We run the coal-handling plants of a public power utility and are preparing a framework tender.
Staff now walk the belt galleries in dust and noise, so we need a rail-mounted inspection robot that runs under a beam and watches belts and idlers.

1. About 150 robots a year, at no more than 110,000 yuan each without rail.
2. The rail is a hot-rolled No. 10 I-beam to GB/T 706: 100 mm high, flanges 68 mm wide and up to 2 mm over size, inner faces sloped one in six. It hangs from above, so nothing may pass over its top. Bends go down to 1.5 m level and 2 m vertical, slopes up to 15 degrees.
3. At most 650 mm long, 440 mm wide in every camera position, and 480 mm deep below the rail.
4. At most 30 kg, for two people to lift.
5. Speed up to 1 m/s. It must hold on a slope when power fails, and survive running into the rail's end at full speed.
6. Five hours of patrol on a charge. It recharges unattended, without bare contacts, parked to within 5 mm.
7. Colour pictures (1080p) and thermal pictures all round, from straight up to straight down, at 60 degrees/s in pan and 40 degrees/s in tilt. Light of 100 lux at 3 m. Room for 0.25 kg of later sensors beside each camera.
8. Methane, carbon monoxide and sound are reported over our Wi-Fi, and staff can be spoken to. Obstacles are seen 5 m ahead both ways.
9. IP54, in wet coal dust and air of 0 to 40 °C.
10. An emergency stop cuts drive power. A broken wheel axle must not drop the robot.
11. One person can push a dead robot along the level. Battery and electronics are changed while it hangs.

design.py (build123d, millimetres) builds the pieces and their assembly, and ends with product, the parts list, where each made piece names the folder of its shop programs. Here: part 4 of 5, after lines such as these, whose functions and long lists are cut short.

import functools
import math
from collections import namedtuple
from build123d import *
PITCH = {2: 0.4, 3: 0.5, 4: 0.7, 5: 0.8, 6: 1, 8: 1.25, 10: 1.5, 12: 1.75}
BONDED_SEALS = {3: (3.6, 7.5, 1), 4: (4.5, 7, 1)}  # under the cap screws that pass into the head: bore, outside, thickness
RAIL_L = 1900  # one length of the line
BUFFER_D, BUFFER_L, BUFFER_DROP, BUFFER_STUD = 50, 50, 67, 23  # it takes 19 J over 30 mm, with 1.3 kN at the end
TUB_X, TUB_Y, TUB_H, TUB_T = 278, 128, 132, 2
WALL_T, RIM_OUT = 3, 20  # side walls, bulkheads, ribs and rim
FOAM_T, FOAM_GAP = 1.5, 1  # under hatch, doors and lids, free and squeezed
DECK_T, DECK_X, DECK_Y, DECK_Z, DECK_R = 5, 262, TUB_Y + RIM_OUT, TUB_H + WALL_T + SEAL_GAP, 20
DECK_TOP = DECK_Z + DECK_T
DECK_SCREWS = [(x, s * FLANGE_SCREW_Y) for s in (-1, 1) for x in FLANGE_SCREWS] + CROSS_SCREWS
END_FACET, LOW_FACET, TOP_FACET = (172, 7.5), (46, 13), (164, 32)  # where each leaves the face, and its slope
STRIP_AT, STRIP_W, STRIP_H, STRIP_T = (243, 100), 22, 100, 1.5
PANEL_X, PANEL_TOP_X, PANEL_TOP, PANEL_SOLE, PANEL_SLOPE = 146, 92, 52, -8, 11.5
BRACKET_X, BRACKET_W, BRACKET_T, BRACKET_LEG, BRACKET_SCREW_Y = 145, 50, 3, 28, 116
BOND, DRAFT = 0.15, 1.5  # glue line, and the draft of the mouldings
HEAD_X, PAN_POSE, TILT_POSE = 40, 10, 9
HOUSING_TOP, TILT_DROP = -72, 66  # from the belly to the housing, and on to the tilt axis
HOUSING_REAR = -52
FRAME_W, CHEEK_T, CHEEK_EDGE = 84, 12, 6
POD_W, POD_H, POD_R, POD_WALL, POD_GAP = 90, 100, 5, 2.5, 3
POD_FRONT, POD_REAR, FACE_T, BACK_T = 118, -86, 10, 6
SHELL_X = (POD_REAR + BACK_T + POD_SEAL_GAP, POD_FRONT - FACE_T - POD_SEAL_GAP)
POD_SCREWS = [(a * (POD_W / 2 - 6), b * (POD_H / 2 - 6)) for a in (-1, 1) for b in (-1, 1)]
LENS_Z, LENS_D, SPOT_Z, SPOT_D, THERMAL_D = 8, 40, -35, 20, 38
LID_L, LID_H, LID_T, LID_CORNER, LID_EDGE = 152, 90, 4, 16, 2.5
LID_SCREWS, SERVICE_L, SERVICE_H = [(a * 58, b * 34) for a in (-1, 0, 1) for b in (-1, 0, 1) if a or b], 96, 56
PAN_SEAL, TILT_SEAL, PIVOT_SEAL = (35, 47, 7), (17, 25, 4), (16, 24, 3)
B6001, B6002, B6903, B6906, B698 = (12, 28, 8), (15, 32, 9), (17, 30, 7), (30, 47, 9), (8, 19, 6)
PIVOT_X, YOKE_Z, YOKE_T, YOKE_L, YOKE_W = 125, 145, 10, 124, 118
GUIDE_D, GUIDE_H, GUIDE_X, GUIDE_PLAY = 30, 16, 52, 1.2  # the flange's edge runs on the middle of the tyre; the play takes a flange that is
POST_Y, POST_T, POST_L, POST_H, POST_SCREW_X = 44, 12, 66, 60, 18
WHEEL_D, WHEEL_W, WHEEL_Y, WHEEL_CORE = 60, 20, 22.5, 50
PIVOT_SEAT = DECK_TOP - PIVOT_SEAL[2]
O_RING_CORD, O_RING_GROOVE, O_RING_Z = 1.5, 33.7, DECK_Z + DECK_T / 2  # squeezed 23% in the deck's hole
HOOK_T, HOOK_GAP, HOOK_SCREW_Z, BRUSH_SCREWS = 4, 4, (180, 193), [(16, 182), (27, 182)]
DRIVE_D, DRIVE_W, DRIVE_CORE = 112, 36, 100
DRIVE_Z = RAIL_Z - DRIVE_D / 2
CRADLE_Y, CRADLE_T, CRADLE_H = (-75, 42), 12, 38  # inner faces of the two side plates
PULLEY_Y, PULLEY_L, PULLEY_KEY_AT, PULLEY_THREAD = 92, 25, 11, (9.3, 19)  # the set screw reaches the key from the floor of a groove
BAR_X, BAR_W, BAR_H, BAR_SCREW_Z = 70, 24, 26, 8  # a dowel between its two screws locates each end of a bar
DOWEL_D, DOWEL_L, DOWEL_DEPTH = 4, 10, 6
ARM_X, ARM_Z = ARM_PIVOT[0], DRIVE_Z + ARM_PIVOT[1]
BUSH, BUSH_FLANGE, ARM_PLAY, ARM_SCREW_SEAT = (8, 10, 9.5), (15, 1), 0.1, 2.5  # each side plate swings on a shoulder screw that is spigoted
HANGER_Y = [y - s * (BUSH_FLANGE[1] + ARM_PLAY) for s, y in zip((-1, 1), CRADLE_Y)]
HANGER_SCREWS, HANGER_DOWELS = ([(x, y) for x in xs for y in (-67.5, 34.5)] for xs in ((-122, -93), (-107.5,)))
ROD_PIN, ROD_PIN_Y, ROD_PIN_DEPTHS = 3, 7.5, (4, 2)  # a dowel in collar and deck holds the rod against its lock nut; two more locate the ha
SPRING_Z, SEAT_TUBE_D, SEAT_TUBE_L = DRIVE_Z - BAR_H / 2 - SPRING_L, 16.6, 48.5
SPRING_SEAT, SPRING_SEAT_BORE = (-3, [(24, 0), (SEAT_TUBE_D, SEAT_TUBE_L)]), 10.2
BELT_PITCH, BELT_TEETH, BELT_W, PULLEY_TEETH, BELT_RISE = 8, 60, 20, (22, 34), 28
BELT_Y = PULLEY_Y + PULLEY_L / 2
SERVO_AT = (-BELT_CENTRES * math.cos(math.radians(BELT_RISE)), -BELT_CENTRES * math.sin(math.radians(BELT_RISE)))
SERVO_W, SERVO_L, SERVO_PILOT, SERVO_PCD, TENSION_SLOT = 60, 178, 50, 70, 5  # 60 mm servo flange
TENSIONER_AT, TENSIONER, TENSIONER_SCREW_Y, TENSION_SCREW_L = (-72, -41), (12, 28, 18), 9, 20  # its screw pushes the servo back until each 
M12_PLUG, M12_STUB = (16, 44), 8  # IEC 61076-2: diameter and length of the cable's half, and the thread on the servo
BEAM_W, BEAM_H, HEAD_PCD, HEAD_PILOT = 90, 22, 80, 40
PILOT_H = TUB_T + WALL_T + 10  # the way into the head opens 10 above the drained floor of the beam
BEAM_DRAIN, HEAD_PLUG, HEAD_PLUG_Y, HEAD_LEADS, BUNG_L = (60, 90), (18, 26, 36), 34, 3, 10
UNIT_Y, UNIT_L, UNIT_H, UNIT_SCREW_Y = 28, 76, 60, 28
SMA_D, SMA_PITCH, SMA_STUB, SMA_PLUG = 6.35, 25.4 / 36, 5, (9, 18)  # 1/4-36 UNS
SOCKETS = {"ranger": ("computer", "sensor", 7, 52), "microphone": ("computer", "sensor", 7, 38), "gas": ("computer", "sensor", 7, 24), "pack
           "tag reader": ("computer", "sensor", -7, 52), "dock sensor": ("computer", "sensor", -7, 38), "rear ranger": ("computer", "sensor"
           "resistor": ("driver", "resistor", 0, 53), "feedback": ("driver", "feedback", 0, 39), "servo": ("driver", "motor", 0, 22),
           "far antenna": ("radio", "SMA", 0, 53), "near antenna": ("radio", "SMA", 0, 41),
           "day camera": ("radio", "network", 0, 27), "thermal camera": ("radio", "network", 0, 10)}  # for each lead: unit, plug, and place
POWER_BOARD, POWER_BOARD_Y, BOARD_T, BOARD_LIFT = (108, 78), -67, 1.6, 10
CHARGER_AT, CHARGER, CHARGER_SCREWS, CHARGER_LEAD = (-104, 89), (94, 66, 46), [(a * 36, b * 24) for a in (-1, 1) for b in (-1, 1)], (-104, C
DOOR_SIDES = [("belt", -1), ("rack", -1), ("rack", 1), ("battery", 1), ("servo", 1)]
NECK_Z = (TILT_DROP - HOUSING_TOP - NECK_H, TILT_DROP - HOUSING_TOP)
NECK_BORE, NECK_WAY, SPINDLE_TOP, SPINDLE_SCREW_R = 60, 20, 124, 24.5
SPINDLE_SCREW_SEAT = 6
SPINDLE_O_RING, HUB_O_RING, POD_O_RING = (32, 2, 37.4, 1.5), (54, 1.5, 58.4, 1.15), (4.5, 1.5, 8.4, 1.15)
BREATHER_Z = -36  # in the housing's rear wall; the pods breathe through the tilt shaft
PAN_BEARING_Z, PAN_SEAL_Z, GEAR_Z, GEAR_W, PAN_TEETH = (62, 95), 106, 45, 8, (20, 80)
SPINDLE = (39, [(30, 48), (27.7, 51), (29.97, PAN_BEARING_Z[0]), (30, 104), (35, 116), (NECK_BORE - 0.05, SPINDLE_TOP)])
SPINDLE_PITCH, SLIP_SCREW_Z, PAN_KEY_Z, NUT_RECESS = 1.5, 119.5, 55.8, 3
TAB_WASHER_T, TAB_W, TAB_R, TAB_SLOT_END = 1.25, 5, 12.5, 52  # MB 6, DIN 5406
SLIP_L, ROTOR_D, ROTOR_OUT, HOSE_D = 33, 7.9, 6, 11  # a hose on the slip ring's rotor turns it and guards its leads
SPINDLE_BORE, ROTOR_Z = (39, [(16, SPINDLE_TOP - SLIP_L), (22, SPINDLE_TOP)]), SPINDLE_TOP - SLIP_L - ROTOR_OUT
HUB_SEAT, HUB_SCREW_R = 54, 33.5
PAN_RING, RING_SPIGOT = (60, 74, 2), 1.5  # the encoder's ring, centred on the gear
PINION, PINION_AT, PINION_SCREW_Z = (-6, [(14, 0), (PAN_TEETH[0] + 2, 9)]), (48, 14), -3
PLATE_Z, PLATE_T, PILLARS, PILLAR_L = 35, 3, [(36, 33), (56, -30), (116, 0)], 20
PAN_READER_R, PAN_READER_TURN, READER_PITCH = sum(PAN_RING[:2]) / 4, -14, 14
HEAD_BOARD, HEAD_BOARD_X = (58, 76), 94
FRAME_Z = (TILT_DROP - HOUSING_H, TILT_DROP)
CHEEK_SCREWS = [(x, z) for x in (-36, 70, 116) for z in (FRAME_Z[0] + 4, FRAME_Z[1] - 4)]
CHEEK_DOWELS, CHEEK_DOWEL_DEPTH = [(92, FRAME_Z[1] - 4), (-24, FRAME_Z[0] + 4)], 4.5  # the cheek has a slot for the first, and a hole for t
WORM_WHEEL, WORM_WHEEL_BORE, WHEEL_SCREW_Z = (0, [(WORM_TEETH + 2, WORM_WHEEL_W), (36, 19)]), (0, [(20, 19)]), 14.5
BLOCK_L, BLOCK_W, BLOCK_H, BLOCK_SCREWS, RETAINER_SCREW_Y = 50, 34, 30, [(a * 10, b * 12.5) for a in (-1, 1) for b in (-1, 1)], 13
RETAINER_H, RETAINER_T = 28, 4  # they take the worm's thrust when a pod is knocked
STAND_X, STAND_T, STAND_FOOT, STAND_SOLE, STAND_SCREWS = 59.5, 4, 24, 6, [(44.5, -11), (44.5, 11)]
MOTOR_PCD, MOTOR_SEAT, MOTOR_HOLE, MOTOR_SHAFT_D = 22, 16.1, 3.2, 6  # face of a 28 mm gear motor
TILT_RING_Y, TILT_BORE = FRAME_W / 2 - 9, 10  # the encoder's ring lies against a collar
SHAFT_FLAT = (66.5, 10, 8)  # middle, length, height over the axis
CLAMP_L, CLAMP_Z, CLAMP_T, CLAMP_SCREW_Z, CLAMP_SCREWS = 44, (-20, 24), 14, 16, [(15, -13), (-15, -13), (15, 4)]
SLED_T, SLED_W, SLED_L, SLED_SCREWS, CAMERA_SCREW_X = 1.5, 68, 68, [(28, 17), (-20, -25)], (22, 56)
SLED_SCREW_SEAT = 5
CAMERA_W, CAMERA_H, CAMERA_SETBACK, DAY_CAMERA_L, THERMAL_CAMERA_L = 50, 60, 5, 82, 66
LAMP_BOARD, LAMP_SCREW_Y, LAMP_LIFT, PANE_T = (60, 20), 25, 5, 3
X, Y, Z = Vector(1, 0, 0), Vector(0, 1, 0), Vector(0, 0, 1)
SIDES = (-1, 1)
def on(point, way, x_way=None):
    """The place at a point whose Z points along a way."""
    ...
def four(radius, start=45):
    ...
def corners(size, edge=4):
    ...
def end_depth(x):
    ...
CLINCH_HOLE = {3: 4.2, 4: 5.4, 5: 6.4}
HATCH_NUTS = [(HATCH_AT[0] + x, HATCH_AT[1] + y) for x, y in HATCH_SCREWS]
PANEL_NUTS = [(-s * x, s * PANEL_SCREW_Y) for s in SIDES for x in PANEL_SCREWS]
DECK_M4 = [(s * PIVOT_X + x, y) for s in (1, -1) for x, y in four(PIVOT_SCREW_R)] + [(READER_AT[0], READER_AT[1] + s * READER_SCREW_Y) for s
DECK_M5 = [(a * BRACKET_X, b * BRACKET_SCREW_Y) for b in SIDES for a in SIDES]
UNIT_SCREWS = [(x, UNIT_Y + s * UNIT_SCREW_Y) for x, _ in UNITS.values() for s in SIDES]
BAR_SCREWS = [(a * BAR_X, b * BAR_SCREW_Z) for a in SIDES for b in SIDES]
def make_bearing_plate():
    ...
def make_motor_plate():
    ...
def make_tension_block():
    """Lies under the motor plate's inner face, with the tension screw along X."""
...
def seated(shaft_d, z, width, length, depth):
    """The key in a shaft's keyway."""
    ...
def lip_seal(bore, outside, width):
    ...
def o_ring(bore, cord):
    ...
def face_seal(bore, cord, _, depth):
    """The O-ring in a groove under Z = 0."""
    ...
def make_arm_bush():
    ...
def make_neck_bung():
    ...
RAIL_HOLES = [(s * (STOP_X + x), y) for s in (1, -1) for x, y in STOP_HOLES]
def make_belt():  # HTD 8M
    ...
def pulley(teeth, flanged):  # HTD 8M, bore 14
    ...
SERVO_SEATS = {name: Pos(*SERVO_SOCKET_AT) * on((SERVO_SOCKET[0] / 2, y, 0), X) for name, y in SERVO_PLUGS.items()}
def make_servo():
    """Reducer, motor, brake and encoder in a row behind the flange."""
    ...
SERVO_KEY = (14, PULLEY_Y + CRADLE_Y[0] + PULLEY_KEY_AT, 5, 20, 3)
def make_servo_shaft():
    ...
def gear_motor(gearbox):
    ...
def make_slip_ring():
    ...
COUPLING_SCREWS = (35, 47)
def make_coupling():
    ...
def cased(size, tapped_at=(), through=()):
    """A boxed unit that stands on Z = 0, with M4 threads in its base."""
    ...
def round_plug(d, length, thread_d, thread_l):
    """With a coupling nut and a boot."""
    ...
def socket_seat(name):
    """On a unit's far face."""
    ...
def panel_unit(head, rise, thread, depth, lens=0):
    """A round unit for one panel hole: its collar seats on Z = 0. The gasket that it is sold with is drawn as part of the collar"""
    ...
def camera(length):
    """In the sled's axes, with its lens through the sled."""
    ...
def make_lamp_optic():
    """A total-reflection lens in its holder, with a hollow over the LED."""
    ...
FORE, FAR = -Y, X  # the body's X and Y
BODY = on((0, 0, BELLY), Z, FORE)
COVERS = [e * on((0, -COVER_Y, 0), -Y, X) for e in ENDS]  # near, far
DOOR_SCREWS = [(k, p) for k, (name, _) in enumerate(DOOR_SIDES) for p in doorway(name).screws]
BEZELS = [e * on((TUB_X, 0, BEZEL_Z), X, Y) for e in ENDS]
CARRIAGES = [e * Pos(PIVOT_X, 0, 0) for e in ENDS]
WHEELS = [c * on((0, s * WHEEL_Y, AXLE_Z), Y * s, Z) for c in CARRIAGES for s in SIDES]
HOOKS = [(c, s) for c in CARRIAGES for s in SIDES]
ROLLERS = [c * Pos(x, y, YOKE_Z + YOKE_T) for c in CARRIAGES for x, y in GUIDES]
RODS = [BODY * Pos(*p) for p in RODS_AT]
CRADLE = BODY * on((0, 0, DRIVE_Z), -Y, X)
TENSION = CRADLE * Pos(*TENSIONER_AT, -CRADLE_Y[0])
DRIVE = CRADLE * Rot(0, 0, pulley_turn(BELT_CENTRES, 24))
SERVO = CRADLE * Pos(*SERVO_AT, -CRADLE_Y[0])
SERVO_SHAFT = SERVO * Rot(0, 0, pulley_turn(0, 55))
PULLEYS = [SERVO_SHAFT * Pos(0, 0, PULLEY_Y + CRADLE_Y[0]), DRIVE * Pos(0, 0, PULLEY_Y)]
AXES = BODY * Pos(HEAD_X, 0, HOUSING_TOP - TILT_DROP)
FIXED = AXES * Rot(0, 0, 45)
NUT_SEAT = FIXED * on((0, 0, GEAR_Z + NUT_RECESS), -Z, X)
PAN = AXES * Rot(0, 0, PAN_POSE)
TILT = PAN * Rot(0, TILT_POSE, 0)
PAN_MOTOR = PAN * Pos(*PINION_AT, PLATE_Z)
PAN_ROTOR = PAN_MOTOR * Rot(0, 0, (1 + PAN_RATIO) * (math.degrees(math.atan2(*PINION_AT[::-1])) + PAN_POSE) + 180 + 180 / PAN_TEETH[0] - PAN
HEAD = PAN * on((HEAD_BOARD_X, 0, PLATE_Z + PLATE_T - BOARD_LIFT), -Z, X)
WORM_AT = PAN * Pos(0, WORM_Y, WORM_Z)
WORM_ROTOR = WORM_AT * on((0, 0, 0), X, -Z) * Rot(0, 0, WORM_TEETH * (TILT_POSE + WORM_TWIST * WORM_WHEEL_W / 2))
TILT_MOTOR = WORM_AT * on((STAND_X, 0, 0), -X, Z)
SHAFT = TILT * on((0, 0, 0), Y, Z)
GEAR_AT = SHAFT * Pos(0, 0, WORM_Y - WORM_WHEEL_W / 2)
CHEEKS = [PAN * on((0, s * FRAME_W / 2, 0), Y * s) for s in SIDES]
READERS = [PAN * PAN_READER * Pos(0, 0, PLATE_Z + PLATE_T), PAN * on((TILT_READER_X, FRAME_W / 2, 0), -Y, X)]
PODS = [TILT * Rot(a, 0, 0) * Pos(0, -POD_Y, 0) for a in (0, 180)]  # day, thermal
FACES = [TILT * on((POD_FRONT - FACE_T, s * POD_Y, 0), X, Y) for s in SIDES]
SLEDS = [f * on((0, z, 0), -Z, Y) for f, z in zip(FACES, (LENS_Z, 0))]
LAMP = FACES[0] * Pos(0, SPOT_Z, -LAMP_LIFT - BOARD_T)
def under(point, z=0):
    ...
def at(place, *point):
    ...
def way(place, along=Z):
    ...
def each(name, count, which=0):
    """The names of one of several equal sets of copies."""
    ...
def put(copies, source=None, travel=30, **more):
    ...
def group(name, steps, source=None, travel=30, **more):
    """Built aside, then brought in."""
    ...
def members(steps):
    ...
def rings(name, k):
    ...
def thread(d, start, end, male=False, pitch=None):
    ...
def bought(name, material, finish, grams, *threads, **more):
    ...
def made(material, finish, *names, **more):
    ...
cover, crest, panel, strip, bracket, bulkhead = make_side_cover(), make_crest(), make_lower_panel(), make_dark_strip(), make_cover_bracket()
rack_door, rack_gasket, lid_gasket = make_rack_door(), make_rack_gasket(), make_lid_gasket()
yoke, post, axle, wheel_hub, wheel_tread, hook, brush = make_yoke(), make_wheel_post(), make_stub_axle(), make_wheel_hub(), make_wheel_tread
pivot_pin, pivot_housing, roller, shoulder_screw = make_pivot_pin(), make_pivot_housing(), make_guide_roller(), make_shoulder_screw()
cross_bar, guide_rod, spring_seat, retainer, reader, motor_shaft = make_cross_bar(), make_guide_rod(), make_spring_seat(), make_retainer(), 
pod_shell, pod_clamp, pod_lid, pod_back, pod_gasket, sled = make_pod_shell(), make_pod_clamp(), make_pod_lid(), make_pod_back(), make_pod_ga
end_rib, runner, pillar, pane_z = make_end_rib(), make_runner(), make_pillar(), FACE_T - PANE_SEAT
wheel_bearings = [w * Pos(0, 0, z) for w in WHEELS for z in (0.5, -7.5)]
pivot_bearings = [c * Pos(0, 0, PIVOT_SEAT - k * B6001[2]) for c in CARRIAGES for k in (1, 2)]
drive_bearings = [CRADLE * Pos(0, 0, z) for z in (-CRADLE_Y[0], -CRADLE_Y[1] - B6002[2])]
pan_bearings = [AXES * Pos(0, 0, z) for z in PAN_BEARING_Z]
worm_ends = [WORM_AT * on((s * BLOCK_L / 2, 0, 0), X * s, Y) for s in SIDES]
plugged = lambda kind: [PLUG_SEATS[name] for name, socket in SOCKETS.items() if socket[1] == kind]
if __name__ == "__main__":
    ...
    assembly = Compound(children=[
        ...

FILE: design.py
        *[p * Pos(s * STRIP_AT[0], STRIP_AT[1], end_depth(STRIP_AT[0]) + BOND) * Rot(0, s * END_FACET[1], 0) * strip for p in COVERS for s in SIDES],  # Dark strip
        *[BODY * on((x, y, DECK_TOP), Z, Y * y) * bracket for x, y in DECK_M5],  # Cover bracket

        *[BODY * Pos(*p, DECK_TOP + BRACKET_T) * button(5, 8) for p in DECK_M5],  # Bracket screw
        *[under(p, PANEL_SOLE) * sunk(4, 14) for p in PANEL_NUTS],  # Panel screw

        *[c * pivot_housing for c in CARRIAGES],  # Pivot housing
        *[under(p, DECK_Z - 5) * cap(4, 10) for p in DECK_M4[:8]],  # Pivot screw
        *[p * inner_ring(*B6001) for p in pivot_bearings],  # Pivot inner ring
        *[p * outer_ring(*B6001) for p in pivot_bearings],  # Pivot outer ring
        *[c * Pos(0, 0, PIVOT_SEAT - 17.2) * circlip(29.4, -2.6, 1.2, -4.6) for c in CARRIAGES],  # Pivot circlip
        *[c * on((0, 0, DECK_TOP), -Z) * lip_seal(*PIVOT_SEAL) for c in CARRIAGES],  # Pivot seal
        *[c * Pos(0, 0, O_RING_Z) * o_ring(O_RING_GROOVE, O_RING_CORD) for c in CARRIAGES],  # Pivot O-ring
        *[c * pivot_pin for c in CARRIAGES],  # Pivot pin
        *[c * on((0, 0, PIVOT_SEAT - 16), -Z) * nut(10, 16, 8.4, 3) for c in CARRIAGES],  # Pivot nut
        *[c * Pos(0, 0, YOKE_Z) * yoke for c in CARRIAGES],  # Yoke
        *[c * Pos(0, s * POST_Y, YOKE_Z + YOKE_T) * post for c, s in HOOKS],  # Wheel post
        *[c * on((a * POST_SCREW_X, s * POST_Y, YOKE_Z), -Z) * sunk(6, 20) for c, s in HOOKS for a in SIDES],  # Post screw
        *[p * axle for p in WHEELS],  # Stub axle
        *[p * Pos(0, 0, POST_Y + POST_T / 2 - WHEEL_Y) * nut(10, 16, 8.4, 3) for p in WHEELS],  # Axle nut
        *[p * wheel_hub for p in WHEELS],  # Wheel hub
        *[p * wheel_tread for p in WHEELS],  # Wheel tread
        *[p * inner_ring(*B6001) for p in wheel_bearings],  # Wheel inner ring
        *[p * outer_ring(*B6001) for p in wheel_bearings],  # Wheel outer ring
        *[p * Pos(0, 0, -8.7) * circlip(29.4, -2.6, 1.2, -4.6) for p in WHEELS],  # Hub circlip
        *[p * Pos(0, 0, -8.5) * circlip(11.5, 1.8, 1, 3.3) for p in WHEELS],  # Axle circlip
        *[c * on(((POST_L + HOOK_T) / 2, 0, 0), X * s, Y * s) * hook for c, s in HOOKS],  # Safety hook
        *[c * on((POST_L / 2 + HOOK_T, s * POST_Y, z), X) * cap(4, 12) for c, s in HOOKS for z in HOOK_SCREW_Z],  # Hook screw
        *[c * on((POST_L / 2 + HOOK_T + 3, 0, 0), X * s, Y * s) * brush for c, s in HOOKS],  # Rail brush
        *[c * on((POST_L / 2 + HOOK_T + 6, s * y, z), X) * button(3, 10) for c, s in HOOKS for y, z in BRUSH_SCREWS],  # Brush screw
        *[p * ring(8, 12, GUIDE_H) for p in ROLLERS],  # Guide roller core
        *[p * Pos(0, 0, 1) * roller for p in ROLLERS],  # Guide roller
        *[p * shoulder_screw for p in ROLLERS],  # Roller screw

        *[p * guide_rod for p in RODS],  # Guide rod
        *[p * Pos(0, ROD_PIN_Y, DECK_Z - ROD_PIN_DEPTHS[0]) * ring(0, ROD_PIN, sum(ROD_PIN_DEPTHS)) for p in RODS],  # Rod dowel
        *[p * Pos(0, 0, DECK_TOP) * sunk(6, 12) for p in RODS],  # Rod screw
        *[p * Pos(0, 0, SPRING_Z) * make_preload_spring() for p in RODS],  # Preload spring
        *[p * Pos(0, 0, SPRING_Z) * spring_seat for p in RODS],  # Spring seat
        *[p * on((0, 0, SPRING_Z + SPRING_SEAT[0]), -Z) * nut(10, 16, 8.4, 3) for p in RODS],  # Preload nut
        BODY * make_arm_hanger(),  # Arm hanger-1
        *[BODY * Pos(*p, DECK_Z - ROD_PIN_DEPTHS[0]) * ring(0, ROD_PIN, sum(ROD_PIN_DEPTHS)) for p in HANGER_DOWELS],  # Hanger dowel
        *[BODY * Pos(*p, DECK_TOP) * sunk(5, 16) for p in HANGER_SCREWS],  # Hanger screw
        *[BODY * on((ARM_X, y, ARM_Z), Y * s) * make_arm_bush() for s, y in zip(SIDES, CRADLE_Y)],  # Arm bush
        *[BODY * on((ARM_X, y - s * ARM_SCREW_SEAT, ARM_Z), Y * s) * shoulder_screw for s, y in zip(SIDES, HANGER_Y)],  # Arm screw
        *[BODY * Pos(s * BAR_X, 0, DRIVE_Z) * cross_bar for s in SIDES],  # Cross bar
        *[BODY * on((a * BAR_X, y - s * DOWEL_DEPTH, DRIVE_Z), Y * s) * ring(0, DOWEL_D, DOWEL_L) for a in SIDES for s, y in zip(SIDES, CRADLE_Y)],  # Bar dowel
        CRADLE * Pos(0, 0, -CRADLE_Y[0]) * make_motor_plate(),  # Motor plate-1
        CRADLE * on((0, 0, -CRADLE_Y[1]), -Z, X) * make_bearing_plate(),  # Bearing plate-1
        *[BODY * on((x, y + s * CRADLE_T, DRIVE_Z + z), Y * s) * cap(5, 25) for s, y in zip(SIDES, CRADLE_Y) for x, z in BAR_SCREWS],  # Cradle screw
        *[p * inner_ring(*B6002) for p in drive_bearings],  # Drive inner ring
        *[p * outer_ring(*B6002) for p in drive_bearings],  # Drive outer ring
        DRIVE * make_drive_shaft(),  # Drive shaft-1
        DRIVE * seated(*DRIVE_KEYS[0]),  # Drive key-1
        DRIVE * make_drive_hub(),  # Drive hub-1
        DRIVE * make_drive_tread(),  # Drive tread-1
        DRIVE * Pos(0, 0, -DRIVE_W / 2 - 1.2) * circlip(19, 2.6, 1.2, 4),  # Drive circlip-1
        SERVO * make_servo(),  # Servo-1
        SERVO_SHAFT * make_servo_shaft(),  # Servo shaft-1
        *[SERVO * Pos(*p, CRADLE_T) * cap(5, 20) for p in four(SERVO_PCD / 2)],  # Servo screw
        SERVO * SERVO_SEATS["servo"] * round_plug(*M12_PLUG, 12, M12_STUB),  # Servo power plug-1
        SERVO * SERVO_SEATS["feedback"] * round_plug(*M12_PLUG, 12, M12_STUB),  # Servo signal plug-1
        TENSION * make_tension_block(),  # Tension block-1
        *[TENSION * Pos(0, s * TENSIONER_SCREW_Y, CRADLE_T) * cap(4, 20) for s in SIDES],  # Block screw
        TENSION * on((SERVO_AT[0] + SERVO_W / 2 + TENSION_SCREW_L - TENSIONER_AT[0], 0, -TENSIONER[2] / 2), X) * cap(5, TENSION_SCREW_L),  # Tension screw-1
        SERVO_SHAFT * seated(*SERVO_KEY),  # Pulley key-1
        DRIVE * seated(*DRIVE_KEYS[1]),  # Pulley key-2
        PULLEYS[0] * pulley(PULLEY_TEETH[0], flanged=True),  # Small pulley-1
        PULLEYS[1] * pulley(PULLEY_TEETH[1], flanged=False),  # Large pulley-1
        *[p * on((17, 0, PULLEY_L / 2), X) * grub(4, 8) for p in PULLEYS],  # Pulley screw
        CRADLE * Pos(*SERVO_AT, BELT_Y - BELT_W / 2) * Rot(0, 0, BELT_RISE) * make_belt(),  # Belt-1

        AXES * make_neck(),  # Neck-1
        *[AXES * Pos(*p, NECK_Z[1] + TUB_T + WALL_T) * cap(6, 16) for p in four(HEAD_PCD / 2)],  # Head screw
        BODY * Pos(HEAD_X, 0, PILOT_H) * make_neck_bung(),  # Neck bung-1
        BODY * Pos(HEAD_X, HEAD_PLUG_Y, TUB_T + WALL_T) * cased(HEAD_PLUG),  # Head plug-1
        FIXED * make_spindle(),  # Spindle-1
        AXES * Pos(0, 0, SPINDLE_TOP) * face_seal(*SPINDLE_O_RING),  # Spindle O-ring-1
        *[AXES * Pos(*p, NECK_Z[1] - SPINDLE_SCREW_SEAT) * ring(*BONDED_SEALS[4]) for p in four(SPINDLE_SCREW_R, 0)],  # Spindle screw seal
        *[AXES * Pos(*p, NECK_Z[1] - SPINDLE_SCREW_SEAT + BONDED_SEALS[4][2]) * cap(4, 16) for p in four(SPINDLE_SCREW_R, 0)],  # Spindle screw
        AXES * Pos(0, 0, SPINDLE_TOP - SLIP_L) * make_slip_ring(),  # Slip ring-1
        AXES * Pos(0, 0, ROTOR_Z) * ring(0, ROTOR_D, SLIP_L),  # Slip ring rotor-1
        AXES * Pos(0, 0, PLATE_Z - 1) * ring(ROTOR_D - 0.3, HOSE_D + 0.3, SPINDLE_TOP - SLIP_L - PLATE_Z),  # Rotor hose-1
        FIXED * on((19, 0, SLIP_SCREW_Z), X) * grub(4, 8),  # Slip ring screw-1
        *[p * inner_ring(*B6906) for p in pan_bearings],  # Pan inner ring
        *[p * outer_ring(*B6906) for p in pan_bearings],  # Pan outer ring
        AXES * make_pan_spacer(),  # Pan spacer-1
        AXES * on((0, 0, PAN_SEAL_Z + PAN_SEAL[2]), -Z) * lip_seal(*PAN_SEAL),  # Pan seal-1
        FIXED * seated(*PAN_KEY),  # Pan key-1
        FIXED * Pos(0, 0, GEAR_Z) * make_pan_gear(),  # Pan gear-1
        AXES * on((0, 0, GEAR_Z), -Z) * ring(*PAN_RING),  # Pan encoder ring-1
        NUT_SEAT * make_tab_washer(),  # Tab washer-1
        NUT_SEAT * Pos(0, 0, TAB_WASHER_T) * make_spindle_nut(),  # Spindle nut-1
        PAN * make_pan_hub(),  # Pan hub-1
        *[PAN * Pos(*p, TILT_DROP + 6) * cap(4, 12) for p in four(HUB_SCREW_R)],  # Hub screw
        PAN * make_housing(),  # Housing-1
        PAN * Pos(0, 0, FRAME_Z[1]) * face_seal(*HUB_O_RING),  # Hub O-ring-1
        PAN * on((HOUSING_REAR, 0, BREATHER_Z), -X) * panel_unit(13, 7, 8, 6, 11),  # Breather-1
        PAN * Pos(0, -FRAME_W / 2, 0) * make_near_cheek(),  # Near cheek-1
        PAN * Pos(0, FRAME_W / 2, 0) * make_far_cheek(),  # Far cheek-1
        *[PAN * on((x, s * (FRAME_W / 2 + CHEEK_T - 6), z), Y * s) * cap(3, 12) for s in SIDES for x, z in CHEEK_SCREWS],  # Cheek screw
        *[PAN * on((x, s * (FRAME_W / 2 - DOWEL_DEPTH), z), Y * s) * ring(0, DOWEL_D, DOWEL_L) for s in SIDES for x, z in CHEEK_DOWELS],  # Dowel
        PAN * Pos(0, 0, PLATE_Z) * make_pan_plate(),  # Pan plate-1
        *[PAN * Pos(*p, PLATE_Z + PLATE_T) * pillar for p in PILLARS],  # Pillar
        *[PAN * on((*p, PLATE_Z), -Z) * button(4, 10) for p in PILLARS],  # Pillar screw
        *[PAN * Pos(*p, FRAME_Z[1]) * sunk(4, 16) for p in PILLARS],  # Roof screw
        PAN_MOTOR * gear_motor(33),  # Pan motor-1
        PAN_ROTOR * motor_shaft,  # Pan motor shaft-1
        *[m * Pos(*p, t) * button(3, 8) for m, t in ((PAN_MOTOR, PLATE_T), (TILT_MOTOR, STAND_T)) for p in four(MOTOR_PCD / 2)],  # Motor screw
        PAN_ROTOR * Pos(0, 0, GEAR_Z - PLATE_Z - 0.5) * make_pan_pinion(),  # Pan pinion-1
        PAN_ROTOR * on((6.5, 0, GEAR_Z - PLATE_Z - 0.5 + PINION_SCREW_Z), X) * grub(3, 4),  # Pinion screw-1
        *[p * reader for p in READERS],  # Encoder reader
        *[p * Pos(0, s * READER_PITCH / 2, 2.5) * button(3, 6) for p in READERS for s in SIDES],  # Reader screw
        *[PAN * on((*p, PLATE_Z + PLATE_T), -Z) * ring(3, CLINCH_HOLE[3], BOARD_LIFT) for p in HEAD_POSTS],  # Board post
        HEAD * make_head_board(),  # Head board-1
        *[HEAD * Pos(*p, BOARD_T) * button(3, 6) for p in corners(HEAD_BOARD)],  # Board screw

        WORM_AT * make_worm_block(),  # Worm block-1
        WORM_ROTOR * make_worm(),  # Worm-1
        *[p * Pos(0, 0, -B698[2]) * inner_ring(*B698) for p in worm_ends],  # Worm inner ring
        *[p * Pos(0, 0, -B698[2]) * outer_ring(*B698) for p in worm_ends],  # Worm outer ring
        *[p * retainer for p in worm_ends],  # Retainer
        *[p * Pos(s * RETAINER_SCREW_Y, 0, RETAINER_T) * cap(3, 10) for p in worm_ends for s in SIDES],  # Retainer screw
        WORM_ROTOR * make_coupling(),  # Coupling-1
        *[WORM_ROTOR * on((7.5, 0, z), X) * grub(3, 5) for z in COUPLING_SCREWS],  # Coupling screw
        WORM_AT * make_motor_stand(),  # Motor stand-1
        TILT_MOTOR * gear_motor(27),  # Tilt motor-1
        WORM_ROTOR * on((0, 0, STAND_X), -Z, X) * motor_shaft,  # Tilt motor shaft-1
        *[PAN * on((*p, FRAME_Z[0]), -Z) * sunk(4, 14) for p in FLOOR_SCREWS],  # Floor screw
        SHAFT * make_tilt_shaft(),  # Tilt shaft-1
        SHAFT * seated(*TILT_KEY),  # Tilt key-1
        GEAR_AT * make_worm_wheel(),  # Worm wheel-1
        GEAR_AT * on((18, 0, WHEEL_SCREW_Z), X) * grub(4, 6),  # Worm wheel screw-1
        SHAFT * Pos(0, 0, TILT_RING_Y) * ring(20.04, 52, 4),  # Tilt encoder ring-1
        *[p * inner_ring(*B6903) for p in CHEEKS],  # Tilt inner ring
        *[p * outer_ring(*B6903) for p in CHEEKS],  # Tilt outer ring
        *[p * on((0, 0, CHEEK_T), -Z) * lip_seal(*TILT_SEAL) for p in CHEEKS],  # Tilt seal

        *[p * pod_shell for p in PODS],  # Pod shell
        *[p * Pos(0, POD_W / 2 - POD_WALL, 0) * pod_clamp for p in PODS],  # Pod clamp
        *[p * on((x, POD_W / 2 - POD_WALL, z), Y) * face_seal(*POD_O_RING) for p in PODS for x, z in CLAMP_SCREWS],  # Pod O-ring
        *[p * on((x, POD_W / 2, z), Y) * button(4, 10) for p in PODS for x, z in CLAMP_SCREWS],  # Pod screw
        *[p * on((-CLAMP_L / 2, (POD_W - CLAMP_T) / 2 - POD_WALL, CLAMP_SCREW_Z), -X) * cap(5, 35) for p in PODS],  # Clamp screw
        *[p * on((-SHAFT_FLAT[2] - 10, (POD_W - CLAMP_T) / 2 - POD_WALL, 0), -X) * grub(5, 10) for p in PODS],  # Clocking screw
        *[p * on((0, POD_W / 2, 0), Y) * make_shaft_washer() for p in PODS],  # Shaft washer
        *[p * on((x, POD_WALL - POD_W / 2, z), Y) * clinch(3) for p in PODS for x, z in LID_SCREWS],  # Lid nut
        *[p * on((0, -POD_W / 2, 0), -Y, X) * lid_gasket for p in PODS],  # Lid gasket
        *[p * on((0, -POD_W / 2 - FOAM_GAP, 0), -Y, X) * pod_lid for p in PODS],  # Pod lid
        *[p * on((x, -POD_W / 2 - FOAM_GAP - LID_T, z), -Y) * sunk(3, 10) for p in PODS for x, z in LID_SCREWS],  # Lid screw
        *[p * on((x, 0, 0), X * s, Y) * pod_gasket for p in PODS for s, x in zip(SIDES, SHELL_X)],  # Pod gasket
        *[p * on((POD_REAR, 0, 0), X, Y) * pod_back for p in PODS],  # Pod back
        *[p * on((POD_REAR, y, z), -X) * button(4, 16) for p in PODS for y, z in POD_SCREWS],  # Back screw
        FACES[0] * make_day_faceplate(),  # Day faceplate-1
        FACES[1] * make_thermal_faceplate(),  # Thermal faceplate-1
        *[f * Pos(*p, FACE_T - 4.5) * cap(4, 16) for f in FACES for p in POD_SCREWS],  # Face screw
        *[f * on((s * POD_W / 2, y, FACE_T / 2), X * s) * grub(4, 6) for s, f in zip(SIDES, FACES) for y in SENSOR_MOUNTS],  # Mount plug
        FACES[0] * Pos(0, LENS_Z, pane_z) * ring(0, LENS_D, PANE_T),  # Day window-1
        FACES[0] * Pos(0, SPOT_Z, pane_z) * ring(0, SPOT_D, PANE_T),  # Lamp window-1
        FACES[1] * Pos(0, 0, pane_z) * ring(0, THERMAL_D, PANE_T),  # Thermal window-1
        *[p * sled for p in SLEDS],  # Camera sled
        *[SLEDS[0] * Pos(y, x, SLED_T) * button(3, 6) for x, y in SLED_SCREWS],  # Day sled screw
        *[FACES[1] * Pos(*p, FACE_T - SLED_SCREW_SEAT) * ring(*BONDED_SEALS[3]) for p in SLED_SCREWS],  # Sled screw seal
        *[FACES[1] * Pos(*p, FACE_T - SLED_SCREW_SEAT + BONDED_SEALS[3][2]) * cap(3, 10) for p in SLED_SCREWS],  # Thermal sled screw
        *[SLEDS[1] * Pos(y, x, SLED_T) * nut(3, 5.5, 2.4) for x, y in SLED_SCREWS],  # Sled nut
        SLEDS[0] * camera(DAY_CAMERA_L),  # Day camera-1
        SLEDS[1] * camera(THERMAL_CAMERA_L),  # Thermal camera-1
        *[p * on((CAMERA_H / 2 + SLED_T, 0, z), X) * button(3, 6) for p in SLEDS for z in CAMERA_SCREW_X],  # Camera screw
        LAMP * make_lamp_board(),  # Lamp board-1
        LAMP * Pos(0, 0, BOARD_T) * make_lamp_optic(),  # Collimator-1
        *[LAMP * Pos(*p, BOARD_T) * ring(3.2, 6, LAMP_LIFT) for p in LAMP_HOLES],  # Lamp spacer
        *[LAMP * on((*p, 0), -Z) * button(3, 10) for p in LAMP_HOLES],  # Lamp screw
    ])

    # ------------------------------------------------------------ order of assembly
    def post_steps(k):
        """One load wheel on its post, with hook and brush."""
        n, out, inward, ahead = k + 1, way(WHEELS[k]), way(WHEELS[k], -Z), way(HOOKS[k][0], X)
        wheel = [put(f"Wheel hub-{n}"), put(f"Wheel tread-{n}", in_place="poured"), put(rings("Wheel", 2 * n - 1), inward), put(rings("Wheel", 2 * n), inward),
                 put(f"Hub circlip-{n}", inward), put(f"Stub axle-{n}", out), put(f"Axle circlip-{n}", inward)]
        return group(f"post {n}", [put(f"Wheel post-{n}"), *group(f"wheel {n}", wheel, inward), put(f"Axle nut-{n}", out), put(f"Safety hook-{n}", ahead),
                                   put(each("Hook screw", 2, k), ahead), put(f"Rail brush-{n}", ahead), put(each("Brush screw", 2, k), ahead)], Z, 70)

    def carriage_steps(k):
        n = k + 1
        housing = [put(f"Pivot housing-{n}"), put(rings("Pivot", 2 * n - 1), -Z), put(rings("Pivot", 2 * n), -Z), put(f"Pivot circlip-{n}", -Z),
                   put(f"Pivot seal-{n}", Z), put(f"Pivot O-ring-{n}", Z)]
        carriage = [put(f"Yoke-{n}"), put(f"Pivot pin-{n}", Z, 50), *[put([f"Guide roller core-{4 * k + j}", f"Guide roller-{4 * k + j}"], Z) for j in (1, 2, 3, 4)],
                    put(each("Roller screw", 4, k), Z), *post_steps(2 * k), *post_steps(2 * k + 1), put(each("Post screw", 4, k), -Z)]
        return [*group(f"pivot {n}", housing, -Z), put(each("Pivot screw", 4, k), -Z), *group(f"carriage {n}", carriage, Z, 50), put(f"Pivot nut-{n}", -Z)]

    def cover_steps(k):
        out, inward = way(COVERS[k]), way(COVERS[k], -Z)
        return group(f"cover {k + 1}", [put(f"Side cover-{k + 1}"), put(f"Crest-{k + 1}", out, 60), put(f"Lower panel-{k + 1}", -Z, 70), put(each("Dark strip", 2, k), out),
                                        put(each("Cover bracket", 2, k), inward, 60)], out, 60)

    def pod_steps(k, face):
        n, out, inward, ahead, back = k + 1, way(PODS[k], -Y), way(PODS[k], Y), way(TILT, X), way(TILT, -X)
        shell = [put(f"Pod shell-{n}"), put(each("Lid nut", len(LID_SCREWS), k), path=[[10 * v for v in inward], [170 * v for v in back]]),
                 *group(f"clamp {n}", [put(f"Pod clamp-{n}"), put(each("Pod O-ring", 3, k), inward)], out, 100),
                 put(each("Pod screw", 3, k), inward), put(f"Shaft washer-{n}", inward)]
        return [*group(f"pod {n}", shell, out), put(f"Clocking screw-{n}", back, 90), put(f"Clamp screw-{n}", back, 110),
                put(f"Pod gasket-{2 * n}", ahead), *group(f"face {n}", [*face, put(each("Camera screw", 2, k), way(TILT)), put(each("Mount plug", 2, k), out)], ahead, 100), put(each("Face screw", 4, k), ahead),
                put(f"Pod gasket-{2 * n - 1}", back), put(f"Pod back-{n}", back), put(each("Back screw", 4, k), back),
                put(f"Lid gasket-{n}", out), put(f"Pod lid-{n}", out), put(each("Lid screw", len(LID_SCREWS), k), out)]

    far, near, nose, tail = way(PAN, Y), way(PAN, -Y), way(PAN, X), way(PAN, -X)
    ahead, back = way(TILT, X), way(TILT, -X)
    grommets = ["Front grommet", "Rear grommet"]
    rack_plugs = dict(zip(SOCKETS, [*each("Sensor plug", len(plugged("sensor"))), "Resistor plug-1", "Feedback plug-1", "Motor plug-1", *each("Antenna plug", 2), *each("Network plug", 2)]))
    on_wall = lambda name, side: [f"{name}-{n + 1}" for n, (k, _) in enumerate(DOOR_SCREWS) if DOOR_SIDES[k][1] == side]
    chassis = [
        put("Tub-1"), put(each("Hatch nut", len(HATCH_NUTS)) + each("Panel nut", 4), Z, 140), put("End rib-1", -FORE), put("End rib-2", FORE), put("Head beam-1", Z, 140), put(each("Bulkhead", 2), Z, 140),
        *group("near wall", [put("Near wall-1"), put(on_wall("Door nut", -1), FAR)], -FAR), put(each("Runner", 4), FAR, 260),
        *group("far wall", [put("Far wall-1"), put(on_wall("Door nut", 1), -FAR)], FAR), *group("rim", [put("Rim-1"), put(each("Deck nut", len(DECK_SCREWS)), -Z)], Z),
        put([f"{name}-1" for name in grommets], FORE, 15), put("Charge receiver-1", FAR), put(each("Receiver screw", 4), -FAR),
        *[s for k in (0, 1) for s in group(f"sensor {k + 1}", [put(f"Bezel-{k + 1}"), put(f"Obstacle sensor-{k + 1}", way(BEZELS[k], -Z)), put(each("Sensor screw", 2, k), way(BEZELS[k], -Z))], way(BEZELS[k]))],
        *[s for name in ("Green lamp", "Stop button", "Microphone") for s in (put(f"{name}-1", -Z, 50), put(f"{name} nut-1", Z, 140))],
        put("Gas sensor-1", -Z, 50), put("Gas sensor nut-1", path=[list(v) for v in (Z * 13, FORE * 20, Z * 130)]),
        put("Speaker-1", Z, 140), put("Speaker grille-1", -Z), put(["Main switch-1", "Fuse holder-1", "Charging socket-1"], -FAR, 50), put(["Fuse holder nut-1", "Charging socket nut-1"], FAR)]
    drawers = [
        *group("battery", [put("Battery tray-1"), put(each("Tray nut", 2, 0), FAR), put(each("Tray nut", 2, 2), -FAR), put("Drawer stop nut-1", -Z),
                           put("Battery-1", Z), put(each("Battery screw", 4), -Z)], FAR, 270),
        *group("electronics", [put("Electronics tray-1"), put(each("Tray nut", 2, 1), FAR), put(each("Tray nut", 2, 3), -FAR), put(each("Board post", 4) + ["Drawer stop nut-2"], -Z),
                               put(["Computer-1", "Servo driver-1", "Radio-1"], Z), put(each("Unit screw", len(UNIT_SCREWS)), -Z),
                               put("Power board-1", Z, 50), put(each("Board screw", 4), Z, 50)], -FAR, 270),
        put(each("Drawer stop screw", 2), Z, 120)]
    plugs = [put(copy, path=[list(v) for v in (FAR * 32, Z * (44 - SOCKETS[name][3]), FAR * 45)]) for name, copy in rack_plugs.items()]  # through the far doorway
    servo_plugs = [put(["Servo power plug-1", "Servo signal plug-1"], path=[list(FORE * 32), list(FAR * 50)])]
    doors = [
        put("Rack gasket-1", -FAR), put(["Belt door-1", "Rack door-1"], -FAR), put(each("Sealing washer", 4), -FAR), put(on_wall("Door screw", -1) + each("Tray screw", 4), -FAR),
        put(["Rack gasket-2", "Battery gasket-1"], FAR), put(["Rack door-2", "Battery door-1", "Servo door-1"], FAR), put(each("Sealing washer", 4, 1), FAR),
        put(on_wall("Door screw", 1) + each("Tray screw", 4, 1), FAR)]
    drive_wheel = [put("Drive shaft-1"), put("Drive key-1", way(DRIVE, X)), *group("drive wheel", [put("Drive hub-1"), put("Drive tread-1", in_place="poured")], FAR, 60), put("Drive circlip-1", FAR)]

    cradle = [
        put("Motor plate-1"), put(rings("Drive", 1), FAR), put("Arm bush-1", FAR), *group("drive shaft", drive_wheel, FAR, 50),
        *[s for k in (1, 2) for s in group(f"bar {k}", [put(f"Cross bar-{k}"), put(f"Bar dowel-{2 * k - 1}", -FAR), put(f"Bar dowel-{2 * k}", FAR)], FAR, 110)],
        put(each("Cradle screw", 4), -FAR), *group("bearing plate", [put("Bearing plate-1"), put(rings("Drive", 2), -FAR), put("Arm bush-2", -FAR)], FAR), put(each("Cradle screw", 4, 1), FAR),
        put(["Servo-1", "Servo shaft-1"], FAR, 150), put("Pulley key-1", way(PULLEYS[0], X)), put("Pulley key-2", way(PULLEYS[1], X)), put(each("Servo screw", 4), -FAR),
        put("Tension block-1", FAR), put(each("Block screw", 2), -FAR), put(["Small pulley-1", "Large pulley-1"], -FAR),
        put("Pulley screw-1", way(PULLEYS[0], X), 25), put("Pulley screw-2", way(PULLEYS[1], X), 40), put("Belt-1", in_place="wound"), put("Tension screw-1", FORE)]
    running_gear = [
        put("Deck-1"), *[s for k in (1, 2) for s in group(f"rod {k}", [put(f"Guide rod-{k}"), put(f"Rod dowel-{k}", Z)], -Z)], put(each("Rod screw", 2), Z),
        *group("hanger", [put("Arm hanger-1"), put(each("Hanger dowel", 2), Z)], -Z), put(each("Hanger screw", 4), Z),
        *carriage_steps(0), *carriage_steps(1), *group("cradle", cradle, -Z, 140), put("Arm screw-1", -FAR), put("Arm screw-2", FAR),
        put(each("Preload spring", 2), -Z, 80), put(each("Spring seat", 2), -Z, 80), put(each("Preload nut", 2), -Z),
        put("Tag reader-1", Z), put(each("Tag reader screw", 2), Z), put(each("Antenna", 2), Z), put(each("Antenna nut", 2), -Z), put("Brake resistor-1", -Z), put(each("Resistor screw", 2), -Z),
        put("Dock switch-1", Z), put("Dock switch nut-1", -Z), put("Belt hood-1", Z), put(each("Hood screw", 2), Z),
        *[s for k in (1, 2) for s in group(f"jack {k}", [put(f"Jack screw-{k}"), put(f"Jack nut-{k}", -Z)], Z)]]
    pan_hub = [put("Pan hub-1"), put(rings("Pan", 1), -Z), put("Pan spacer-1", Z, 50), put(rings("Pan", 2), Z), put("Pan seal-1", Z), put("Spindle-1", Z, 90), put("Pan key-1", way(FIXED, X)),
               *group("slip ring", [put(["Slip ring-1", "Slip ring rotor-1"]), put("Rotor hose-1", -Z)], Z, 100), put("Slip ring screw-1", way(FIXED, X))]
    pan_drive = [put("Pan plate-1"), put(each("Board post", 4, 1), Z), put(["Pan motor-1", "Pan motor shaft-1"], -Z), put(each("Motor screw", 4), Z), put("Pan pinion-1", Z),
                 put("Pinion screw-1", way(PAN_ROTOR, X)), put("Encoder reader-1", Z), put(each("Reader screw", 2), Z), put(each("Pillar", 3), Z), put(each("Pillar screw", 3), -Z),
                 put("Head board-1", -Z, 8), put(each("Board screw", 4, 1), -Z)]
    tilt_motor = [put("Motor stand-1"), put(["Tilt motor-1", "Tilt motor shaft-1"], nose), put(each("Motor screw", 4, 1), tail)]
    tilt_drive = [put("Worm block-1"), put(rings("Worm", 1), tail), put("Retainer-1", tail), put(each("Retainer screw", 2), tail), put("Worm-1", nose, 60), put(rings("Worm", 2), nose),
                  put("Retainer-2", nose), put(each("Retainer screw", 2, 1), nose), put("Coupling-1", nose), put("Coupling screw-1", way(WORM_ROTOR, X)),
                  *group("tilt motor", tilt_motor, nose), put("Coupling screw-2", way(WORM_ROTOR, X))]
    tilt_shaft = [put("Tilt shaft-1"), put("Tilt key-1", way(TILT)), put("Worm wheel-1", near, 70), put("Worm wheel screw-1", way(TILT)), put("Tilt encoder ring-1", far, 50)]
    pods = [*pod_steps(0, [put("Day faceplate-1"), put(["Day window-1", "Lamp window-1"], ahead), put("Camera sled-1", back), put(each("Day sled screw", 2), back),
                           put(each("Lamp spacer", 2), back), *group("lamp", [put("Lamp board-1"), put("Collimator-1", ahead)], back), put(each("Lamp screw", 2), back),
                           put("Day camera-1", back, 80)]),
            *pod_steps(1, [put("Thermal faceplate-1"), put("Thermal window-1", ahead), put("Camera sled-2", back), put(each("Sled screw seal", 2), ahead), put(each("Thermal sled screw", 2), ahead),
                           put(each("Sled nut", 2), back), put("Thermal camera-1", back, 80)])]
    sideways = [100 * v for v in far]
    head = [
        put("Housing-1"), put(each("Dowel", 2), near), put(each("Dowel", 2, 1), far), put("Breather-1", tail),
        put("Hub O-ring-1", Z), *group("pan hub", pan_hub, Z, 40), put(each("Hub screw", 4), Z, 70),
        *group("pan gear", [put("Pan gear-1"), put("Pan encoder ring-1", -Z)], path=[[0, 0, -28], sideways]),
        put("Tab washer-1", path=[[0, 0, -12], sideways]), put("Spindle nut-1", path=[[0, 0, -12], sideways]),
        *group("pan drive", pan_drive, path=[[0, 0, -10], sideways]), put(each("Roof screw", 3), Z),
        *group("tilt drive", tilt_drive, near, 50), put(each("Floor screw", 6), -Z), *group("tilt shaft", tilt_shaft, path=[[0, 0, 7], [1.3 * v for v in sideways]]),
        *group("near cheek", [put("Near cheek-1"), put(rings("Tilt", 1), far), put("Tilt seal-1", near)], near, 40), put(each("Cheek screw", 6), near),
        *group("far cheek", [put("Far cheek-1"), put(rings("Tilt", 2), near), put("Tilt seal-2", far), put("Encoder reader-2", near), put(each("Reader screw", 2, 1), near)], far, 45),
        put(each("Cheek screw", 6, 1), far), put("Spindle O-ring-1", Z), put("Neck-1", Z, 60), put(each("Spindle screw seal", 4), Z), put(each("Spindle screw", 4), Z), put("Neck bung-1", Z), *pods]
    robot = [*chassis, *group("head", head, -Z), put(each("Head screw", 4), Z, 150), put("Head plug-1", Z, 140), put("Hatch gasket-1", -Z, 10), put("Hatch-1", -Z, 10), put(each("Hatch screw", len(HATCH_NUTS)), -Z, 10),
             *drawers, put("Deck gasket-1", Z), put(each("Deck spacer", len(DECK_SCREWS)), Z),
             *group("running gear", running_gear, Z, 130), put(each("Deck screw", len(DECK_SCREWS)), Z), *plugs, *servo_plugs, *doors,
             *cover_steps(0), *cover_steps(1), put(each("Bracket screw", 4), Z), put(each("Panel screw", 4), -Z)]

    # ------------------------------------------------------------ what moves as one
    bodies = {}

    def moves_as_one(name, copies):
        taken = {c for body in bodies.values() for c in body}
        bodies[name] = [c for c in copies if c not in taken]

    moves_as_one("rail", ["Rail-1"])
    for k in range(4):
        moves_as_one(f"load wheel {k + 1}", [f"Wheel hub-{k + 1}", f"Wheel tread-{k + 1}", f"Hub circlip-{k + 1}", *each("Wheel outer ring", 2, k)])
    for k in range(8):
        moves_as_one(f"guide roller {k + 1}", [f"Guide roller-{k + 1}"])
    for k in range(2):
        moves_as_one(f"carriage {k + 1}", members(carriage_steps(k)[3:]) + each("Pivot inner ring", 2, k))
    moves_as_one("drive wheel", members(drive_wheel) + each("Drive inner ring", 2) + ["Large pulley-1", "Pulley key-2", "Pulley screw-2"])
    moves_as_one("servo shaft", ["Servo shaft-1", "Small pulley-1", "Pulley key-1", "Pulley screw-1"])
    moves_as_one("cradle", members(cradle + servo_plugs))
    moves_as_one("pinion", ["Pan motor shaft-1", "Pan pinion-1", "Pinion screw-1"])
    moves_as_one("worm", ["Worm-1", "Coupling-1", "Tilt motor shaft-1", *each("Coupling screw", 2), *each("Worm inner ring", 2)])
    moves_as_one("pods", members(tilt_shaft + pods) + each("Tilt inner ring", 2))
    neck = ["Neck-1", "Neck bung-1", "Spindle-1", "Slip ring-1", "Slip ring screw-1", "Pan key-1", "Pan gear-1", "Pan encoder ring-1", "Pan spacer-1", "Tab washer-1", "Spindle nut-1",
            "Spindle O-ring-1", *each("Spindle screw seal", 4), *each("Spindle screw", 4), *each("Pan inner ring", 2)]
    moves_as_one("head", [c for c in members(head) if c not in neck])
    moves_as_one("body", members(robot))

    # ------------------------------------------------------------ pieces
    SERVO_NAME = "brushless servo motor 60, 24 V 200 W 3000 rpm 0.64 N m, with spring brake 1.3 N m, encoder and planetary gearbox 10:1, IP54"
    PAN_MOTOR_NAME, TILT_MOTOR_NAME = (f"DC gear motor 28 mm, planetary, with side socket, 24 V {rating}" for rating in ("0.35 A, 60 rpm, 0.6 N m", "0.48 A, 340 rpm, 0.2 N m"))
    SLIP_NAME, ROLLER_NAME = "capsule slip ring 22 mm, 18 ways of 2 A, for 100 Mbit Ethernet", "polyurethane-coated ball bearing roller 8 x 30 x 16"
    motor_threads = [thread(3, (*p, 0), (*p, -6)) for p in four(MOTOR_PCD / 2)]
    rack_threads = [thread(4, (0, s * UNIT_SCREW_Y, 0), (0, s * UNIT_SCREW_Y, 8)) for s in SIDES]
    sma_threads = [thread(SMA_D, at(socket_seat(name)), at(socket_seat(name), 0, 0, SMA_STUB), True, SMA_PITCH) for name in ("far antenna", "near antenna")]
    camera_threads = [thread(3, (CAMERA_H / 2, 0, z), (CAMERA_H / 2 - 6, 0, z)) for z in CAMERA_SCREW_X]
    barrel = lambda d, pitch, length: thread(d, (0, 0, 0), (0, 0, -length), True, pitch)
    lock_nut = lambda d, pitch, height, grams: bought(f"hex lock nut M{d}x{pitch}", "brass", "nickel", grams, thread(d, (0, 0, 0), (0, 0, height), pitch=pitch))
    clip = lambda name, grams: bought(name, "spring steel", "blackened steel", grams, flexible=True)
    standard = {
        "ISO4762 M3x10": ["Retainer screw", "Thermal sled screw"], "ISO4762 M3x12": ["Cheek screw"], "ISO4762 M4x10": ["Pivot screw"],
        "ISO4762 M4x12": ["Hook screw", "Hub screw"], "ISO4762 M4x16": ["Spindle screw", "Face screw"], "ISO4762 M5x20": ["Servo screw", "Tension screw"], "ISO4762 M5x25": ["Cradle screw"],
        "ISO4762 M4x20": ["Block screw"], "ISO4762 M5x35": ["Clamp screw"], "ISO4762 M6x35": ["Jack screw"], "ISO4762 M6x16": ["Rail stop screw", "Head screw"],
        "ISO7380 M3x6": ["Board screw", "Day sled screw", "Camera screw", "Reader screw"], "ISO7380 M3x8": ["Motor screw", "Door screw", "Hatch screw", "Resistor screw", "Hood screw"], "ISO7380 M3x10": ["Brush screw", "Lamp screw"],
        "ISO7380 M4x8": ["Tray screw", "Unit screw", "Battery screw", "Drawer stop screw"], "ISO7380 M4x10": ["Receiver screw", "Pillar screw", "Pod screw"],
        "ISO7380 M4x16": ["Tag reader screw", "Back screw"], "ISO7380 M5x8": ["Bracket screw"], "ISO7380 M5x12": ["Deck screw"],
        "ISO10642 M3x10": ["Lid screw"], "ISO10642 M4x14": ["Floor screw", "Panel screw"], "ISO10642 M4x16": ["Roof screw"],
        "ISO10642 M5x16": ["Hanger screw"], "ISO10642 M6x12": ["Rod screw"], "ISO10642 M6x20": ["Post screw"],
        "ISO4026 M3x4": ["Pinion screw"], "ISO4026 M3x5": ["Coupling screw"], "ISO4026 M4x6": ["Worm wheel screw", "Mount plug"],
        "ISO4026 M4x8": ["Slip ring screw", "Pulley screw"], "ISO4026 M5x10": ["Clocking screw"], "TAPPING 2.9x9.5": ["Sensor screw"],
        "ISO4032 M3": ["Sled nut"], "ISO4032 M6": ["Jack nut"], "ISO4032 M8": ["Buffer nut"], "ISO7040 M10": ["Axle nut", "Pivot nut", "Preload nut"],
        "CLINCH M3": ["Hatch nut", "Door nut", "Lid nut"], "CLINCH M4": ["Panel nut", "Tray nut", "Drawer stop nut"], "CLINCH M5": ["Deck nut"], "STANDOFF M3x10": ["Board post"],
        "ISO2338 4x10": ["Dowel", "Bar dowel"], "ISO2338 3x6": ["Rod dowel", "Hanger dowel"], "MAGNET 10x3": ["Dock magnet", "Limit magnet"],
        "ORING 32x2": ["Spindle O-ring"], "ORING 54x1.5": ["Hub O-ring"], "ORING 4.5x1.5": ["Pod O-ring"],
        **{f"BEARING {size}": [f"{use} {which} ring" for use in uses for which in ("inner", "outer")] for size, uses in {6001: ["Wheel", "Pivot"], 6002: ["Drive"], 6903: ["Tilt"], 698: ["Worm"]}.items()}}
    pieces = {
        **made("ABS", "#e2453a plastic", "Side cover"),
        **made("ABS", "#2c2a29 plastic", "Crest", "Pod lid"),
        **made("ABS", "#787f85 paint", "Lower panel"),
        **made("PA12", "#2c2a29 plastic", "Bezel", "Belt hood"),
        **made("acrylic", "#3b2b28 plastic", "Dark strip"),
        **made("aluminium 5052-H32", "#262423 paint", "Tub", "Near wall", "Far wall", "Bulkhead", "Head beam", "End rib", "Rim", "Hatch", "Belt door", "Servo door", "Rack door", "Battery door"),
        **made("aluminium 5052-H32", "aluminium", "Battery tray", "Electronics tray", "Cover bracket", "Camera sled", "Pan plate", "Retainer", "Speaker grille"),
        **made("aluminium 5052-H32", "#3a3b3a paint", "Pod back"),
        **made("aluminium 6063-T6", "#3a3b3a paint", "Pod shell"),
        **made("aluminium 6061-T6", "#3a3b3a paint", "Neck", "Housing", "Near cheek", "Far cheek"),
        **made("aluminium 6061-T6", "#74787a paint", "Day faceplate", "Thermal faceplate"),
        **made("aluminium 6061-T6", "#262423 paint", "Deck", "Pan hub", "Runner"),
        **made("aluminium 6061-T6", "aluminium", "Yoke", "Wheel post", "Wheel hub", "Drive hub", "Pivot housing", "Motor plate", "Bearing plate", "Cross bar", "Spring seat",
               "Arm hanger", "Tension block", "Worm block", "Motor stand", "Pod clamp"),
        **made("TPU", "#c98a2b plastic", "Wheel tread", "Drive tread"),
        **made("stainless steel 303", "stainless steel", "Stub axle", "Pivot pin", "Guide rod", "Drive shaft", "Tilt shaft", "Pan pinion", "Pan spacer", "Pillar"),
        **made("stainless steel 303", "stainless steel", "Spindle", threads=[thread(30, (0, 0, SPINDLE[0]), (0, 0, SPINDLE[1][0][1]), True, SPINDLE_PITCH)]),
        **made("alloy steel 42CrMo4", "steel", "Worm"),
        **made("aluminium 7075-T6", "aluminium", "Pan gear"),
        **made("phosphor bronze", "bronze", "Worm wheel"),
        **made("mild steel S235", "zinc steel", "Safety hook", "Rail stop"),
        **made("spring steel", "blackened steel", "Preload spring"),
        **made("rubber EPDM", "black rubber", "Pod gasket", "Shaft washer"),
        **made("foam", "black rubber", "Deck gasket", "Hatch gasket", "Rack gasket", "Battery gasket", "Lid gasket"),  # closed-cell EPDM
        **made("FR4", "green plastic", "Power board", "Head board", "Lamp board"),
        **{name: {"bought": size} for size, names in standard.items() for name in names},
        "Face screw": {"bought": "ISO4762 M4x16", "finish": "blackened steel"},
        "Rail": bought("hot-rolled I-beam GB/T 706 No. 10, galvanised", "mild steel S235", "zinc steel", 11.2 * RAIL_L, *[thread(6, (*p, 0), (*p, 7.5)) for p in RAIL_HOLES]),
        "Buffer": bought("cellular polyurethane buffer 50 x 50, one stud M8", "foam", "black rubber", 85, barrel(8, PITCH[8], BUFFER_STUD)),
        "Position tag": bought("on-metal RFID tag 12 x 2", "epoxy", "black plastic", 1),
        **dict.fromkeys(grommets, bought("oblong EPDM cable grommet for a window of 19 x 60 in 3 mm sheet, punched and slit for its leads", "rubber", "black rubber", 10, flexible=True)),
        **{name: bought("bonded seal M{}, {} x {} x {}, nitrile".format(d, *BONDED_SEALS[d]), "steel", "zinc steel", 0.17) for name, d in (("Sled screw seal", 3), ("Spindle screw seal", 4))},
        "Breather": bought("screw-in membrane vent M8, IP67, with gasket", "PA6", "black plastic", 1, barrel(8, PITCH[8], 6)),
        "Sealing washer": bought("EPDM sealing ring 3.8 x 8 x 1", "rubber", "black rubber", 0.05),
        "Neck bung": bought("slit EPDM cable insert for a bore of 20, two holes of 4", "rubber", "black rubber", 4),
        "Head plug": bought("sealed inline connector pair, 16 ways, IP67, clipped on an adhesive foot", "PA6", "black plastic", 20),
        "Obstacle sensor": bought("time-of-flight obstacle sensor 8 m, 5 V 0.1 A, IP65, with flange gasket", "PC", "#1d1b1b plastic", 18),
        "Green lamp": bought("signal lamp 22 mm with a tall lens, LED, 24 V 20 mA, green, IP65, with gasket", "PC", "#20e860 plastic", 24, barrel(22, 1.5, 36)),
        "Stop button": bought("emergency stop button 16 mm, low 30 mm head, 2 NC, 5 A, IP65, with gasket", "PA6", "red plastic", 18, barrel(16, 1, 28)),
        "Gas sensor": bought("gas sensor head for methane and carbon monoxide, M20, 5 V, with gasket", "stainless steel", "black paint", 35, barrel(20, 1.5, 14)),
        "Microphone": bought("sealed panel microphone M12, 5 V, with gasket and socket", "brass", "black paint", 12, barrel(12, 1, 18)),
        "Speaker": bought("sealed loudspeaker 40 x 6, 8 ohm, 1 W", "steel", "black paint", 12),
        "Main switch": bought("snap-in rocker switch 31 x 25, 2-pole, 16 A, IP65, with gasket", "PA6", "black plastic", 12),
        "Fuse holder": bought("panel fuse holder M12 with a 16 A fuse, IP67, with gasket", "PA6", "black plastic", 8, barrel(12, 1, 28)),
        "Charging socket": bought("panel socket GX16, 2 pins, 7 A, with cap and gasket", "zinc", "chrome", 14, barrel(16, 1, 14)),
        "Antenna": bought("stub antenna 2.4 and 5 GHz, M12 bulkhead, with gasket", "ABS", "black plastic", 16, barrel(12, 1, 10)),
        "Green lamp nut": lock_nut(22, 1.5, 4, 7), "Gas sensor nut": lock_nut(20, 1.5, 3, 4.7),
        **dict.fromkeys(["Stop button nut", "Charging socket nut"], lock_nut(16, 1, 2.5, 2.4)),
        **dict.fromkeys(["Microphone nut", "Fuse holder nut", "Antenna nut", "Dock switch nut"], lock_nut(12, 1, 2.5, 1.7)),
        "Charge receiver": bought("inductive charge receiver 29.2 V 4 A, potted", "PC", "black plastic", 330, *[thread(4, (*p, 0), (*p, 8)) for p in CHARGER_SCREWS]),
